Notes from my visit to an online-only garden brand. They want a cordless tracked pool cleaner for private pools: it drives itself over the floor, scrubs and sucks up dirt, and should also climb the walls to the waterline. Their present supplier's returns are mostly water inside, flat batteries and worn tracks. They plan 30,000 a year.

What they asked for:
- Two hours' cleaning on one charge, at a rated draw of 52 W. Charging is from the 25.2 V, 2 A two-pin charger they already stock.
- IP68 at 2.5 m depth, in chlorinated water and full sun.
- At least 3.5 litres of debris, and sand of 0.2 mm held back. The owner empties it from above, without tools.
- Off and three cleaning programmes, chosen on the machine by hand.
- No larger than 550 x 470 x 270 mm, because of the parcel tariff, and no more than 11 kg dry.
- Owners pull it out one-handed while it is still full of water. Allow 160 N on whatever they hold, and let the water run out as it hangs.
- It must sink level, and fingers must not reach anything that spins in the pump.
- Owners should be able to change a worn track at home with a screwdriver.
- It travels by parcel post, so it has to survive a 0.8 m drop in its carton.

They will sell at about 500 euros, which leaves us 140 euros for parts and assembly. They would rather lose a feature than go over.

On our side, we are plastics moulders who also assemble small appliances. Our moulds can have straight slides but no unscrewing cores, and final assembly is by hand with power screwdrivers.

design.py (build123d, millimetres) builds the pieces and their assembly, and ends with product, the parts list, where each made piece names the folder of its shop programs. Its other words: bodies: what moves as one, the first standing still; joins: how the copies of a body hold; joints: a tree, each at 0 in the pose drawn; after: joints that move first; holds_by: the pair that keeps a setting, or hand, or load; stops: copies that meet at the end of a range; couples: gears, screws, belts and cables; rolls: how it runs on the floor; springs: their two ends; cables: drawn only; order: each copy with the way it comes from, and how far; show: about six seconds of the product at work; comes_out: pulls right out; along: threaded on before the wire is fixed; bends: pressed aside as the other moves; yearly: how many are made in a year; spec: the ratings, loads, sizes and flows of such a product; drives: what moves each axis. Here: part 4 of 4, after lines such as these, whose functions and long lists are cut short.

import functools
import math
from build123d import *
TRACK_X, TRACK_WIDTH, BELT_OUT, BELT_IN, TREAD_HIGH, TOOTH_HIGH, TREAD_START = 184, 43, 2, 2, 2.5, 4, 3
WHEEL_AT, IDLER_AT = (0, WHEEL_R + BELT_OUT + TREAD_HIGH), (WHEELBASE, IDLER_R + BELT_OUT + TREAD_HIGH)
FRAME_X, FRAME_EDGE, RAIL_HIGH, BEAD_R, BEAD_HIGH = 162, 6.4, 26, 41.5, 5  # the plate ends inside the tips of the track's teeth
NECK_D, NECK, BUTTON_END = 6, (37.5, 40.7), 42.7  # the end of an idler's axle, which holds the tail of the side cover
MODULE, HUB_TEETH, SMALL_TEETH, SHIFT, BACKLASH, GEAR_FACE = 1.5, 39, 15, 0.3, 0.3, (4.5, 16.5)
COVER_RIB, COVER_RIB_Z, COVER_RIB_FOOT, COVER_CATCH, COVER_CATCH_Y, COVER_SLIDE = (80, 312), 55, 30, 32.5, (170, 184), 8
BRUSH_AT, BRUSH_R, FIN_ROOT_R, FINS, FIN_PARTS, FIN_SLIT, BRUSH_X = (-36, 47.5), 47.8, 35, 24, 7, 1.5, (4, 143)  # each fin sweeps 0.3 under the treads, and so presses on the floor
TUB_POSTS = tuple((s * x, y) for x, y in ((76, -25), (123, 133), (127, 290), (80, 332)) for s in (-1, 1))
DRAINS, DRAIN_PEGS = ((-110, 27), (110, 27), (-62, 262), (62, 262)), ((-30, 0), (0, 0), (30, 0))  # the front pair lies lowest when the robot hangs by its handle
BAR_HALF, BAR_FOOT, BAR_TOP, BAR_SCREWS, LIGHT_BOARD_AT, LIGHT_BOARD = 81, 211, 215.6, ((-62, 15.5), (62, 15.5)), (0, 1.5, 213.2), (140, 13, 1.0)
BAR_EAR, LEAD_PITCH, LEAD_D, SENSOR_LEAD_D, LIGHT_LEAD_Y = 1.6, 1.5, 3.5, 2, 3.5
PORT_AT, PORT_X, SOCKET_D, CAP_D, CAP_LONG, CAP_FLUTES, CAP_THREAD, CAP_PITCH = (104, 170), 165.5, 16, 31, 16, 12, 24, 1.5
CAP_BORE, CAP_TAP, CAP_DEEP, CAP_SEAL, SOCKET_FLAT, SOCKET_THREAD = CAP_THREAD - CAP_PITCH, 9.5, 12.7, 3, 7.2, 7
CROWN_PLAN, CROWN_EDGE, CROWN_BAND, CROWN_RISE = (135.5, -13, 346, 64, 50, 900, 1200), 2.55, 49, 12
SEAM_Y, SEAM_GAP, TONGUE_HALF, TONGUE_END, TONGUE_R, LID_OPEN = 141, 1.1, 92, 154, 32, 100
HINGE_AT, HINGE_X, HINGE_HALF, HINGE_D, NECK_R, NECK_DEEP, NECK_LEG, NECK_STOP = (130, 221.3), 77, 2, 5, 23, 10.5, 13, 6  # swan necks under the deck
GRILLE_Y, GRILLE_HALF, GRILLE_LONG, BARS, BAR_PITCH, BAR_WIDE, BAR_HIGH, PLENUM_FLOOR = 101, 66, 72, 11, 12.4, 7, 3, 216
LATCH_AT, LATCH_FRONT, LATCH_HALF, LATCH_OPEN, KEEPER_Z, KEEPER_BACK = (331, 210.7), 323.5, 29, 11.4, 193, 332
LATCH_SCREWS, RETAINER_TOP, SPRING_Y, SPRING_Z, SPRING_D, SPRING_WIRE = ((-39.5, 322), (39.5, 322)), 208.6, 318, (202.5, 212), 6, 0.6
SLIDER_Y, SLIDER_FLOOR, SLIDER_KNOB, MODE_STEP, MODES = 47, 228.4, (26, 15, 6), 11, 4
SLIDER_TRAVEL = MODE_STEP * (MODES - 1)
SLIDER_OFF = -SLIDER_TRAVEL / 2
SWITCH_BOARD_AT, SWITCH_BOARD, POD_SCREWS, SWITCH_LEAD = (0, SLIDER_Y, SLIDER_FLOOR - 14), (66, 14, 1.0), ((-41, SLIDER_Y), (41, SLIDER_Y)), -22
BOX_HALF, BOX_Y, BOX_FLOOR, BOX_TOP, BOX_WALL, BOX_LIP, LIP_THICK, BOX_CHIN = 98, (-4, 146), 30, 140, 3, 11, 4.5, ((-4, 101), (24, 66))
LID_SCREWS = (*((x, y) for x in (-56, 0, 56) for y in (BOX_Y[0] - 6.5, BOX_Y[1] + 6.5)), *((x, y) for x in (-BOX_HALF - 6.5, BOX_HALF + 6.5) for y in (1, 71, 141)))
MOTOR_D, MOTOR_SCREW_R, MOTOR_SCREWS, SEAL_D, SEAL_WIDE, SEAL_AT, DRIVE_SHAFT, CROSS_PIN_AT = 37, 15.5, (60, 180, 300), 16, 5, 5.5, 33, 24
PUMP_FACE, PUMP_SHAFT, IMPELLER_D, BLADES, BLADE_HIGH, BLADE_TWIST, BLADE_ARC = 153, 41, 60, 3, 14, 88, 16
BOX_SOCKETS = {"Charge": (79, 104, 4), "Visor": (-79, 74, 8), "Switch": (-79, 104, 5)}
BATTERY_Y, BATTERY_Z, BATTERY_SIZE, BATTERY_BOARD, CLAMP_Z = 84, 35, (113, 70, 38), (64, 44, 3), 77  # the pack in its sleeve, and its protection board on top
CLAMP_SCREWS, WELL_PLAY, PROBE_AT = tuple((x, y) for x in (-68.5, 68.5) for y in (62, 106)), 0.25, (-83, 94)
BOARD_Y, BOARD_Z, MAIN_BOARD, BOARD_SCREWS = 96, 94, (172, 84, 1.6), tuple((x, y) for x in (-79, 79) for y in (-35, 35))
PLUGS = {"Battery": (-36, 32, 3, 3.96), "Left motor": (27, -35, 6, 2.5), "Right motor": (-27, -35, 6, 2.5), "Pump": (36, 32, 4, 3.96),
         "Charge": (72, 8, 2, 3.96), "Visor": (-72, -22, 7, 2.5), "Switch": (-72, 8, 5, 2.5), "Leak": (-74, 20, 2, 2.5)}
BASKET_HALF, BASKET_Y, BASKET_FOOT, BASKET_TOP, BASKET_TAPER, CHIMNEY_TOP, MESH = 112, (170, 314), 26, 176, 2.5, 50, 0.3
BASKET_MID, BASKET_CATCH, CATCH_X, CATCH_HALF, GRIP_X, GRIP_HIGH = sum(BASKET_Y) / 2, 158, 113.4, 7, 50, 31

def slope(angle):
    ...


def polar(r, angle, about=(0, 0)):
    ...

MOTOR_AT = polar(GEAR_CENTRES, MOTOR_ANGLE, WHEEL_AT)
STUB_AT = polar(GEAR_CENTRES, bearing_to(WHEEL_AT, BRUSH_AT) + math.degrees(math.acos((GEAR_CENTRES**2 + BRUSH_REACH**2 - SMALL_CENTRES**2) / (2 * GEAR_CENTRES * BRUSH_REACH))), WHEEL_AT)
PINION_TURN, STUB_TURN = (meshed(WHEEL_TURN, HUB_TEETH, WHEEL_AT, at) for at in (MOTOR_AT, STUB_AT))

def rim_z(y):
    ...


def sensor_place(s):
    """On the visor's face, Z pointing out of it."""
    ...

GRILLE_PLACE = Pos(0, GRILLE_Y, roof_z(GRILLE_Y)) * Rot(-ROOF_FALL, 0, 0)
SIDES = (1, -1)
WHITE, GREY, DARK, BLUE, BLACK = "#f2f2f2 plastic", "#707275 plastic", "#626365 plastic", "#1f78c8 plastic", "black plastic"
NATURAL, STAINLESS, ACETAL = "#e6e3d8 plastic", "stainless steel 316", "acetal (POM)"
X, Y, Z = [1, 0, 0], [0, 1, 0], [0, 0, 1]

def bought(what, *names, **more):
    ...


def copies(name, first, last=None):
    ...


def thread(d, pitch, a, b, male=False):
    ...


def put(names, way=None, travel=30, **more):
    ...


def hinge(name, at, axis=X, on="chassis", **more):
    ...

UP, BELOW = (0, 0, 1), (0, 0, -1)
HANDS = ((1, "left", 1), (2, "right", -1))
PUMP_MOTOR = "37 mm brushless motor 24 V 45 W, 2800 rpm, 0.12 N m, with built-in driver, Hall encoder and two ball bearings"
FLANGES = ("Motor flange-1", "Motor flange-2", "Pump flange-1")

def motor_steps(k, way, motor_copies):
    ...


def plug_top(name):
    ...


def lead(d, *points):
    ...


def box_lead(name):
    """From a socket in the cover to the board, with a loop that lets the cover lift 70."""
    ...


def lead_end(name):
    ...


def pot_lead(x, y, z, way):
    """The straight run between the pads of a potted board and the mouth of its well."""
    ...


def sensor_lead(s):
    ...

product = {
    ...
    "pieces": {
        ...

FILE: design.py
        **bought(PUMP_MOTOR, "Pump shaft", material=STAINLESS, finish="stainless steel", grams=20, threads=[thread(4, 0.7, (0, 0, PUMP_SHAFT), (0, 0, PUMP_SHAFT - 9))]),
        **bought("lithium-ion battery pack 21.6 V 5.2 Ah, 6S2P 18650, with protection board and thermistor", "Battery", material="plastic", finish="#2a62c9 plastic", grams=600),
        **{f"{name} plug": {"bought": f"JST {'VH' if pitch > 3 else 'XH'} header and plug, {poles} poles", "material": "PA6", "finish": NATURAL, "grams": 2} for name, (_, _, poles, pitch) in PLUGS.items()},
        **bought("sealed two-pin charging socket IP68, 30 V 5 A", "Charge socket", material="PBT-GF30", finish=BLACK, grams=14,
                 threads=[thread(CAP_THREAD, CAP_PITCH, (0, 0, 0), (0, 0, SOCKET_THREAD), True), thread(SOCKET_D, 1.5, (0, 0, 0), (0, 0, -15), True)]),
        **bought("potted underwater ultrasonic range sensor 5 V, IP68", "Ultrasonic sensor", material="plastic", finish=BLACK, grams=5),
        **bought("polypropylene filter mesh sleeve, 180 micron", "Basket filter mesh", material="fabric", finish="#f4f4ee fabric", grams=7),
        **bought("polypropylene filter mesh sheet, 180 micron", "Cover filter mesh", material="fabric", finish="#f4f4ee fabric", grams=2),
        **bought("clear polyurethane potting resin", "Light potting", "Switch potting", material="resin", finish="clear", grams=3),
        **bought("two-pin water leak probe on its lead", "Leak probe", material="plastic", finish=BLACK, grams=2),
        **bought("silica gel desiccant bag 10 g", "Desiccant bag", material="paper", finish="#d8c9a3 paint", grams=11),
    },
    "bodies": {
        "chassis": ["Tub-1"],
        **{name: members for k, hand, _ in HANDS for name, members in {
            f"{hand} wheel": [f"Drive wheel-{k}", *copies("Wheel bush", 2 * k - 1, 2 * k)],
            f"{hand} idler": [f"Idler-{k}", *copies("Wheel bush", 2 * k + 3, 2 * k + 4)],
            f"{hand} pinion": [f"Pinion-{k}", f"Gearmotor shaft-{k}", f"Cross pin-{k}", f"Bearing inner ring-{k}"],
            f"{hand} intermediate": [f"Intermediate gear-{k}"],
            f"{hand} brush": [f"Brush core-{k}", f"Brush disc-{k}", f"Brush sleeve-{k}", f"Brush gear-{k}", f"Bearing inner ring-{k + 2}"]}.items()},
        "impeller": ["Impeller-1", "Pump shaft-1", "Impeller washer-1", "Impeller screw-1"],
        "lid": ["Lid-1", "Latch retainer-1", *copies("Retainer screw", 2), "Latch spring-1"],
        "latch": ["Latch-1"],
        "slider": ["Mode slider-1", "Slider carrier-1", "Slider screw-1", "Slider magnet-1", "Detent spring-1"],
        "basket": ["Basket-1", "Basket filter mesh-1", "Inlet flap-1", "Inlet flap bar-1", "Basket cover-1", "Cover filter mesh-1", "Basket grip-1"],
        "cap": ["Charge cap-1", "Cap seal-1"],
    },
    "joins": [
        *(join for k, hand, _ in HANDS for frame in [f"{hand.title()} frame-1"] for join in (
            *([name, frame, "press"] for name in (f"Axle-{k}", f"Idler axle-{k}", f"Gear pin-{k}", f"Bearing outer ring-{k}", f"Bearing outer ring-{k + 2}")),
            *([name, f"Drive wheel-{k}", "press"] for name in copies("Wheel bush", 2 * k - 1, 2 * k)),
            *([name, f"Idler-{k}", "press"] for name in copies("Wheel bush", 2 * k + 3, 2 * k + 4)),
            [f"Pinion-{k}", f"Bearing inner ring-{k}", "press"], [f"Brush gear-{k}", f"Bearing inner ring-{k + 2}", "press"], [f"Cross pin-{k}", f"Gearmotor shaft-{k}", "press"],
            [f"Brush disc-{k}", f"Brush core-{k}", "weld"], [f"Brush sleeve-{k}", f"Brush core-{k}", "press"], [f"Hub cap-{k}", f"{hand.title()} side cover-1", "snap"],
            [f"{hand.title()} side cover-1", frame, "snap"], [f"Float-{k}", "Tub-1", "glue"], [f"{hand.title()} trim-1", "Visor-1", "glue"],
            [f"Sensor window-{k}", "Visor-1", "press"])),
        *([f"Shaft seal-{k}", FLANGES[(k - 1) // 2], "press"] for k in range(1, 7)),
        *([f"{name} plug-1", "Main board-1", "solder"] for name in PLUGS),  # only the header is soldered; its plug pulls out
        *([name, "Tub-1", "weld"] for name in copies("Drain flap bar", len(DRAINS))),
        ["Rubber strip-1", "Tub-1", "snap"], ["Inlet ring-1", "Tub-1", "snap"], ["Upper shell-1", "Handle liner-1", "overmould"], ["Desiccant bag-1", "Dry box-1", "glue"], ["Battery pad-1", "Dry box-1", "glue"], ["Leak probe-1", "Dry box-1", "glue"], ["Duct seal-1", "Deck-1", "glue"],
        ["Light potting-1", "Light bar-1", "glue"], ["Light potting-1", "Light board-1", "glue"], ["Switch potting-1", "Switch pod-1", "glue"], ["Switch potting-1", "Switch board-1", "glue"],
        ["Basket filter mesh-1", "Basket-1", "weld"], ["Cover filter mesh-1", "Basket cover-1", "weld"], ["Basket cover-1", "Basket-1", "snap"],
        ["Basket grip-1", "Basket cover-1", "weld"], ["Inlet flap bar-1", "Basket-1", "weld"], ["Outlet grille-1", "Deck-1", "snap"],
        ["Slider magnet-1", "Slider carrier-1", "glue"], ["Detent spring-1", "Slider carrier-1", "clamp"], ["Cap seal-1", "Charge cap-1", "press"],
    ],
    "joints": [
        *(hinge(f"{hand} {name}", (s * x, *at)) for _, hand, s in HANDS for name, x, at in (
            ("wheel", TRACK_X, WHEEL_AT), ("idler", TRACK_X, IDLER_AT), ("pinion", FRAME_X, MOTOR_AT), ("intermediate", FRAME_X + 10, STUB_AT), ("brush", FRAME_X, BRUSH_AT))),
        hinge("impeller", (0, GRILLE_Y, PUMP_FACE), Z),
        hinge("lid", (0, *HINGE_AT), range=[0, LID_OPEN], after={"latch": LATCH_OPEN}),
        hinge("latch", (0, *LATCH_AT), on="lid", range=[0, LATCH_OPEN]),
        {"name": "slider", "type": "slide", "on": "chassis", "moves": "slider", "at": [SLIDER_OFF, SLIDER_Y, SLIDER_FLOOR], "axis": X, "range": [0, SLIDER_TRAVEL], "holds_by": ["Detent spring-1", "Deck-1"]},
        {"name": "basket", "type": "slide", "on": "chassis", "moves": "basket", "at": [0, BASKET_MID, BASKET_FOOT], "axis": Z, "range": [0, 220], "comes_out": True, "holds_by": "hand",
         "after": {"latch": LATCH_OPEN, "lid": LID_OPEN}},  # a hand only lifts it; at work it lies on its rests, under a rib of the lid
        {"name": "cap", "type": "screw", "on": "chassis", "moves": "cap", "at": [PORT_X, *PORT_AT], "axis": X, "pitch": CAP_PITCH, "range": [0, 2520], "comes_out": True},
    ],
    "stops": [{"joint": "latch", "at": 0, "between": ["Latch-1", "Lid-1"]}, {"joint": "latch", "at": LATCH_OPEN, "between": ["Latch-1", "Latch retainer-1"]},
              *({"joint": "lid", "at": at, "between": ["Lid-1", stop]} for at, stop in ((0, "Upper shell-1"), (LID_OPEN, "Deck-1"))), {"joint": "slider", "at": 0, "between": ["Mode slider-1", "Deck-1"]},
              {"joint": "slider", "at": SLIDER_TRAVEL, "between": ["Mode slider-1", "Deck-1"]}],
    "couples": [couple for k, hand, _ in HANDS for couple in (
        {"follows": f"{hand} pinion", "drive": f"{hand} wheel", "ratio": -HUB_TEETH / SMALL_TEETH, "between": [f"Pinion-{k}", f"Drive wheel-{k}"]},
        {"follows": f"{hand} intermediate", "drive": f"{hand} wheel", "ratio": -HUB_TEETH / SMALL_TEETH, "between": [f"Intermediate gear-{k}", f"Drive wheel-{k}"]},
        {"follows": f"{hand} brush", "drive": f"{hand} intermediate", "ratio": -1, "between": [f"Brush gear-{k}", f"Intermediate gear-{k}"]},
        {"follows": f"{hand} idler", "drive": f"{hand} wheel", "between": [f"Idler-{k}", f"Drive wheel-{k}"], "belt": f"Track-{k}"})],
    "drives": [*({"joint": f"{hand} wheel", "by": [f"Gearmotor-{k}", f"Gearmotor shaft-{k}"], "rated": 2.4, "peak": 5, "speed": 135} for k, hand, _ in HANDS),
               {"joint": "impeller", "by": ["Pump motor-1", "Pump shaft-1"], "rated": 0.12, "peak": 0.25, "speed": 15000}],
    "rolls": {"along": [0, -1, 0], "wheels": [[f"{hand} wheel", f"Drive wheel-{k}"] for k, hand, _ in HANDS]},
    "bends": [["Detent spring-1", "Deck-1"]],
    "springs": [{"copy": "Latch spring-1", "from": ["lid", [0, SPRING_Y, SPRING_Z[0]]], "to": ["latch", [0, SPRING_Y, SPRING_Z[1]]]}],
    # Rails: battery 21.6 V, through a 6.3 A fuse and the main switch, to both H-bridges (1.2 A each) and the pump (2.3 A); 5 V 0.5 A from the board's converter, which pack or charger feeds,
    # to the range sensors and the light bar; 3.3 V 0.1 A, to controller, inertial sensor and encoders; standby 3.3 V from the fuse, to the Hall switches and the parking latch;
    # charger 25.2 V 2 A, through a switch that the controller closes only on a dry pack between 0 and 45 C, a diode and the main switch.
    # Each gearmotor and its encoder: six cores to its motor plug. Pump: plus, minus, speed command and tacho to the pump plug. Battery: plus, minus and thermistor. Leak probe on the box's floor: two cores.
    # Through the M12 sockets of the box: charger, two cores; light bar and both range sensors, seven; mode slider, five. The slider's off place opens the main switch and so cuts the drives;
    "cables": [
        lead(3.5, ((-10, BATTERY_Y + BATTERY_SIZE[1] / 2, 67), Y), ((-10, BOARD_Y + 35, 80), UP), ((-10, BOARD_Y + 32, 112), UP), ((-23, BOARD_Y + 32, 125), (-1, 0, 0)), plug_top("Battery")),
        *(lead(3, ((s * 27, MOTOR_AT[0], MOTOR_AT[1] + 16), UP), ((s * 27, MOTOR_AT[0] + 11, 128.5), Y), ((s * 27, BOARD_Y - 35, 111), BELOW), plug_top(f"{hand.title()} motor")) for _, hand, s in HANDS),
        lead(3, ((0, GRILLE_Y + MOTOR_D / 2, 100), Y), ((2, BOARD_Y + 35, 112), (0.2, 0, 1)), ((20, BOARD_Y + 33, 127), X), plug_top("Pump")),
        *(box_lead(name) for name in BOX_SOCKETS),
        lead(4, ((PORT_X - 15, *PORT_AT), (-1, 0, 0)), ((138, PORT_AT[0], 183), UP), ((138, PORT_AT[0], 190), UP), ((124, PORT_AT[0], 204.5), (-1, 0, 0)), ((93, PORT_AT[0], 204.5), (-1, 0, 0)), lead_end("Charge")),
        lead(2, ((PROBE_AT[0], PROBE_AT[1] - 3, BOX_FLOOR + BOX_WALL + 5), UP), ((-89.5, 108, 72), (0, 0.5, 0.85)), ((-89.5, 117, 106), UP), ((-82, 117, 114.5), X), plug_top("Leak")),
        lead(LEAD_D, *pot_lead(0, LIGHT_LEAD_Y, LIGHT_BOARD_AT[2], BELOW), ((-7, 14, 193.5), (-0.6, 0.8, 0)), ((-45, 30, 198), (-0.92, 0.35, 0.15)), ((-79, 60, 204), Y), lead_end("Visor")),
        lead(LEAD_D, *pot_lead(SWITCH_LEAD, SLIDER_Y, SWITCH_BOARD_AT[2], BELOW), ((SWITCH_LEAD - 7, SLIDER_Y + 11, 197.5), (-0.55, 0.83, 0)), ((-45, 88, 203), (-0.45, 0.9, 0)), ((-65, 103, 204), (-1, 0.1, 0)), lead_end("Switch")),
        *(sensor_lead(s) for s in SIDES),
    ],
    "order": [
        *({"group": f"{hand} motor", "steps": [*motor_steps(k, (s, 0, 0), [f"Gearmotor-{k}", f"Gearmotor shaft-{k}"]), put(f"Cross pin-{k}", (0, *polar(1, PINION_TURN)))]} for k, hand, s in HANDS),
        {"group": "pump motor", "steps": motor_steps(3, UP, ["Pump motor-1", "Pump shaft-1"])},
        {"group": "board", "steps": [put("Main board-1"), put([f"{name} plug-1" for name in PLUGS], UP)]},
        {"group": "box cover", "steps": [put("Box cover-1"), put(copies("Box socket O-ring", 3), UP), put([f"{name} box socket-1" for name in BOX_SOCKETS], UP),
                                         put(copies("Box socket nut", 3), BELOW), put("@pump motor", UP, 90), put(copies("Flange screw", 7, 9), UP)]},
        {"group": "sealed unit", "steps": [
            put("Dry box-1"), put(["Battery pad-1", "Desiccant bag-1", "Leak probe-1"], UP, 120), put("Battery-1", UP, 120), put("Trim weight-1", UP, 120), put("Battery clamp-1", UP, 90), put(copies("Clamp screw", 4), UP, 90),
            put("@board", UP, 60), put(copies("Board screw", 4), UP, 60),
            *(step for k, hand, s in HANDS for step in (put(f"@{hand} motor", (s, 0, 0), 100), put(copies("Flange screw", 3 * k - 2, 3 * k), (s, 0, 0)))),
            put("Box gasket-1", UP), put("@box cover", UP, 70), put(copies("Box cover screw", len(LID_SCREWS)), UP),
            put("Impeller-1", UP), put("Impeller washer-1", UP), put("Impeller screw-1", UP), put("Pump duct-1", UP, 60), put(copies("Duct screw", 3), UP, 60)]},

        *(group for k, hand, s in HANDS for out, back in [((s, 0, 0), (-s, 0, 0))] for group in (
            {"group": f"{hand} roller", "steps": [put(f"Brush core-{k}"), put(f"Brush sleeve-{k}", back, 150), put(f"Brush disc-{k}", out)]},
            {"group": f"{hand} frame", "steps": [put(f"{hand.title()} frame-1"), put([f"Axle-{k}", f"Idler axle-{k}"], back, 55),
                                                 *(put([f"Bearing outer ring-{n}", f"Bearing inner ring-{n}"], out) for n in (k, k + 2)), put(f"Intermediate gear-{k}", out), put(f"Gear pin-{k}", out)]},
            {"group": f"{hand} wheel", "steps": [put(f"Drive wheel-{k}"), put(f"Wheel bush-{2 * k - 1}", back), put(f"Wheel bush-{2 * k}", out)]},
            {"group": f"{hand} idler", "steps": [put(f"Idler-{k}"), put(f"Wheel bush-{2 * k + 3}", back), put(f"Wheel bush-{2 * k + 4}", out)]})),
        {"group": "brush", "steps": [put("Brush support-1"), put("Brush shaft-1", X, 200), *(put(f"@{hand} roller", (s, 0, 0), 190) for _, hand, s in HANDS)]},
        {"group": "basket cover", "steps": [put("Basket cover-1"), put("Cover filter mesh-1", BELOW), put("Basket grip-1", UP)]},
        {"group": "basket", "steps": [put("Basket-1"), put("Basket filter mesh-1", UP, 150), put("Inlet flap-1", UP, 130), put("Inlet flap bar-1", UP, 130), put("@basket cover", UP)]},
        {"group": "light bar", "steps": [put("Light bar-1"), put("Light board-1", UP), put("Light potting-1", in_place="poured")]},
        {"group": "switch pod", "steps": [put("Switch pod-1"), put("Switch board-1", UP), put("Switch potting-1", in_place="poured")]},
        {"group": "visor", "steps": [put("Visor-1"), put(["Left trim-1", "Right trim-1"], UP), *(put(f"Sensor window-{k}", Plane(sensor_place(s)).z_dir) for k, _, s in HANDS)]},
        {"group": "shell", "steps": [put("Handle liner-1"), put("Upper shell-1", UP), put("Charge socket-1", X), put("Socket nut-1", (-1, 0, 0), 15)]},
        {"group": "lid", "steps": [put("Lid-1"), put("Latch-1", BELOW), put("Latch spring-1", BELOW), put("Latch retainer-1", BELOW), put(copies("Retainer screw", 2), BELOW)]},
        {"group": "carrier", "steps": [put("Slider carrier-1"), put("Slider magnet-1", BELOW), put("Detent spring-1", UP)]},
        {"group": "deck", "steps": [put("Deck-1"), put("Duct seal-1", BELOW), put("Mode slider-1", UP), put("@carrier", BELOW), put("Slider screw-1", BELOW)]},
        {"group": "cap", "steps": [put("Charge cap-1"), put("Cap seal-1", (-1, 0, 0))]},
        put("Tub-1"), put([*copies("Drain flap", len(DRAINS)), "Rubber strip-1"], BELOW), put(copies("Drain flap bar", len(DRAINS)), BELOW),
        put("Tail cover-1", Y, 60), put(copies("Tail screw", 3), Y, 45), put("@brush", BELOW, 110), put(copies("Support screw", 2), BELOW),
        put("Inlet ring-1", UP, 140), put(copies("Float", 2), UP, 100), put("@sealed unit", UP, 160),
        *(step for k, hand, s in HANDS for step in (put(f"@{hand} frame", (s, 0, 0), 60), put(copies("Frame screw", 5 * k - 4, 5 * k), (s, 0, 0)))),
        put(copies("Box foot screw", 4), BELOW),
        *(step for k, hand, s in HANDS for out in [(s, 0, 0)] for step in (
            put([f"Pinion-{k}", f"Brush gear-{k}"], out, 70), put([f"@{hand} wheel", f"@{hand} idler"], out, 45), put([f"Axle washer-{k}", f"Axle washer-{k + 2}"], out),
            put([f"Axle clip-{k}", f"Axle clip-{k + 2}"], path=[[0, -14, 0], [s * 20, 0, 0]]), put(f"Track-{k}", out, 50),
            put(f"{hand.title()} side cover-1", turn={"at": [s * (FRAME_X + sum(NECK) / 2), *IDLER_AT], "axis": Z, "angle": s * 1.9}, path=[[s * 0.1, 0, 0], [s * COVER_SLIDE * slope(1.9), -COVER_SLIDE, 0], [s * 30, 0, 0]]),
            put(f"Hub washer-{k}", out), put(f"Hub screw-{k}", out), put(f"Hub cap-{k}", out))),
        put("@shell", UP, 90), put(copies("Shell screw", len(TUB_POSTS)), UP, 90),
        # The sensors' leads are potted in the light bar, so it hangs on them from here until it is screwed down
        put(copies("Ultrasonic sensor", 2), UP), put("@visor", UP, 50), put(["@light bar", "@switch pod"], UP), put([*copies("Light bar screw", 2), *copies("Pod screw", 2)], UP),
        put([f"{name} lead plug-1" for name in BOX_SOCKETS], UP, 60), put("@basket", UP, 220),
        put("@lid", turn={"at": [0, CROWN_PLAN[2], rim_z(CROWN_PLAN[2])], "axis": X, "angle": -1.1}, path=[[0, 3, 0], [0, 0, 50]]),
        put("@deck", UP, 40), put(copies("Deck screw", 4), UP, 40), put("Outlet grille-1", Plane(GRILLE_PLACE).z_dir, 40), put("@cap", X),
    ],
    "show": [
        {"move": {"slider": SLIDER_TRAVEL}, "seconds": 0.5}, {"light": True, "seconds": 0.3},
        {"move": {"roll": 360, "impeller": 2880}, "seconds": 2.4, "steady": True},
        {"move": {"slider": 0, "latch": LATCH_OPEN}, "seconds": 0.5}, {"move": {"lid": LID_OPEN}, "seconds": 1.2}, {"move": {"basket": 200}, "seconds": 1.3},
    ],
    # Trim: it has 8.3 kg and displaces 7.9 litres, so it weighs about 4 N under water. A steel bar on the dry box's floor and floats up the flanks put its centre of mass 4.5 under its centre of buoyancy, so that it sinks upright.
    "spec": {"size": [419, 488, 240], "grams": 9500, "volts": 21.6, "watts": 52, "run_hours": 2, "ip": 68, "depth_m": 2.5, "use": "outdoor, wet",
             "loads": [{"on": "Upper shell-1", "newtons": 160, "way": Y, "at": [0, 390, 200]}]},  # lifted out by its handle, full of water
}
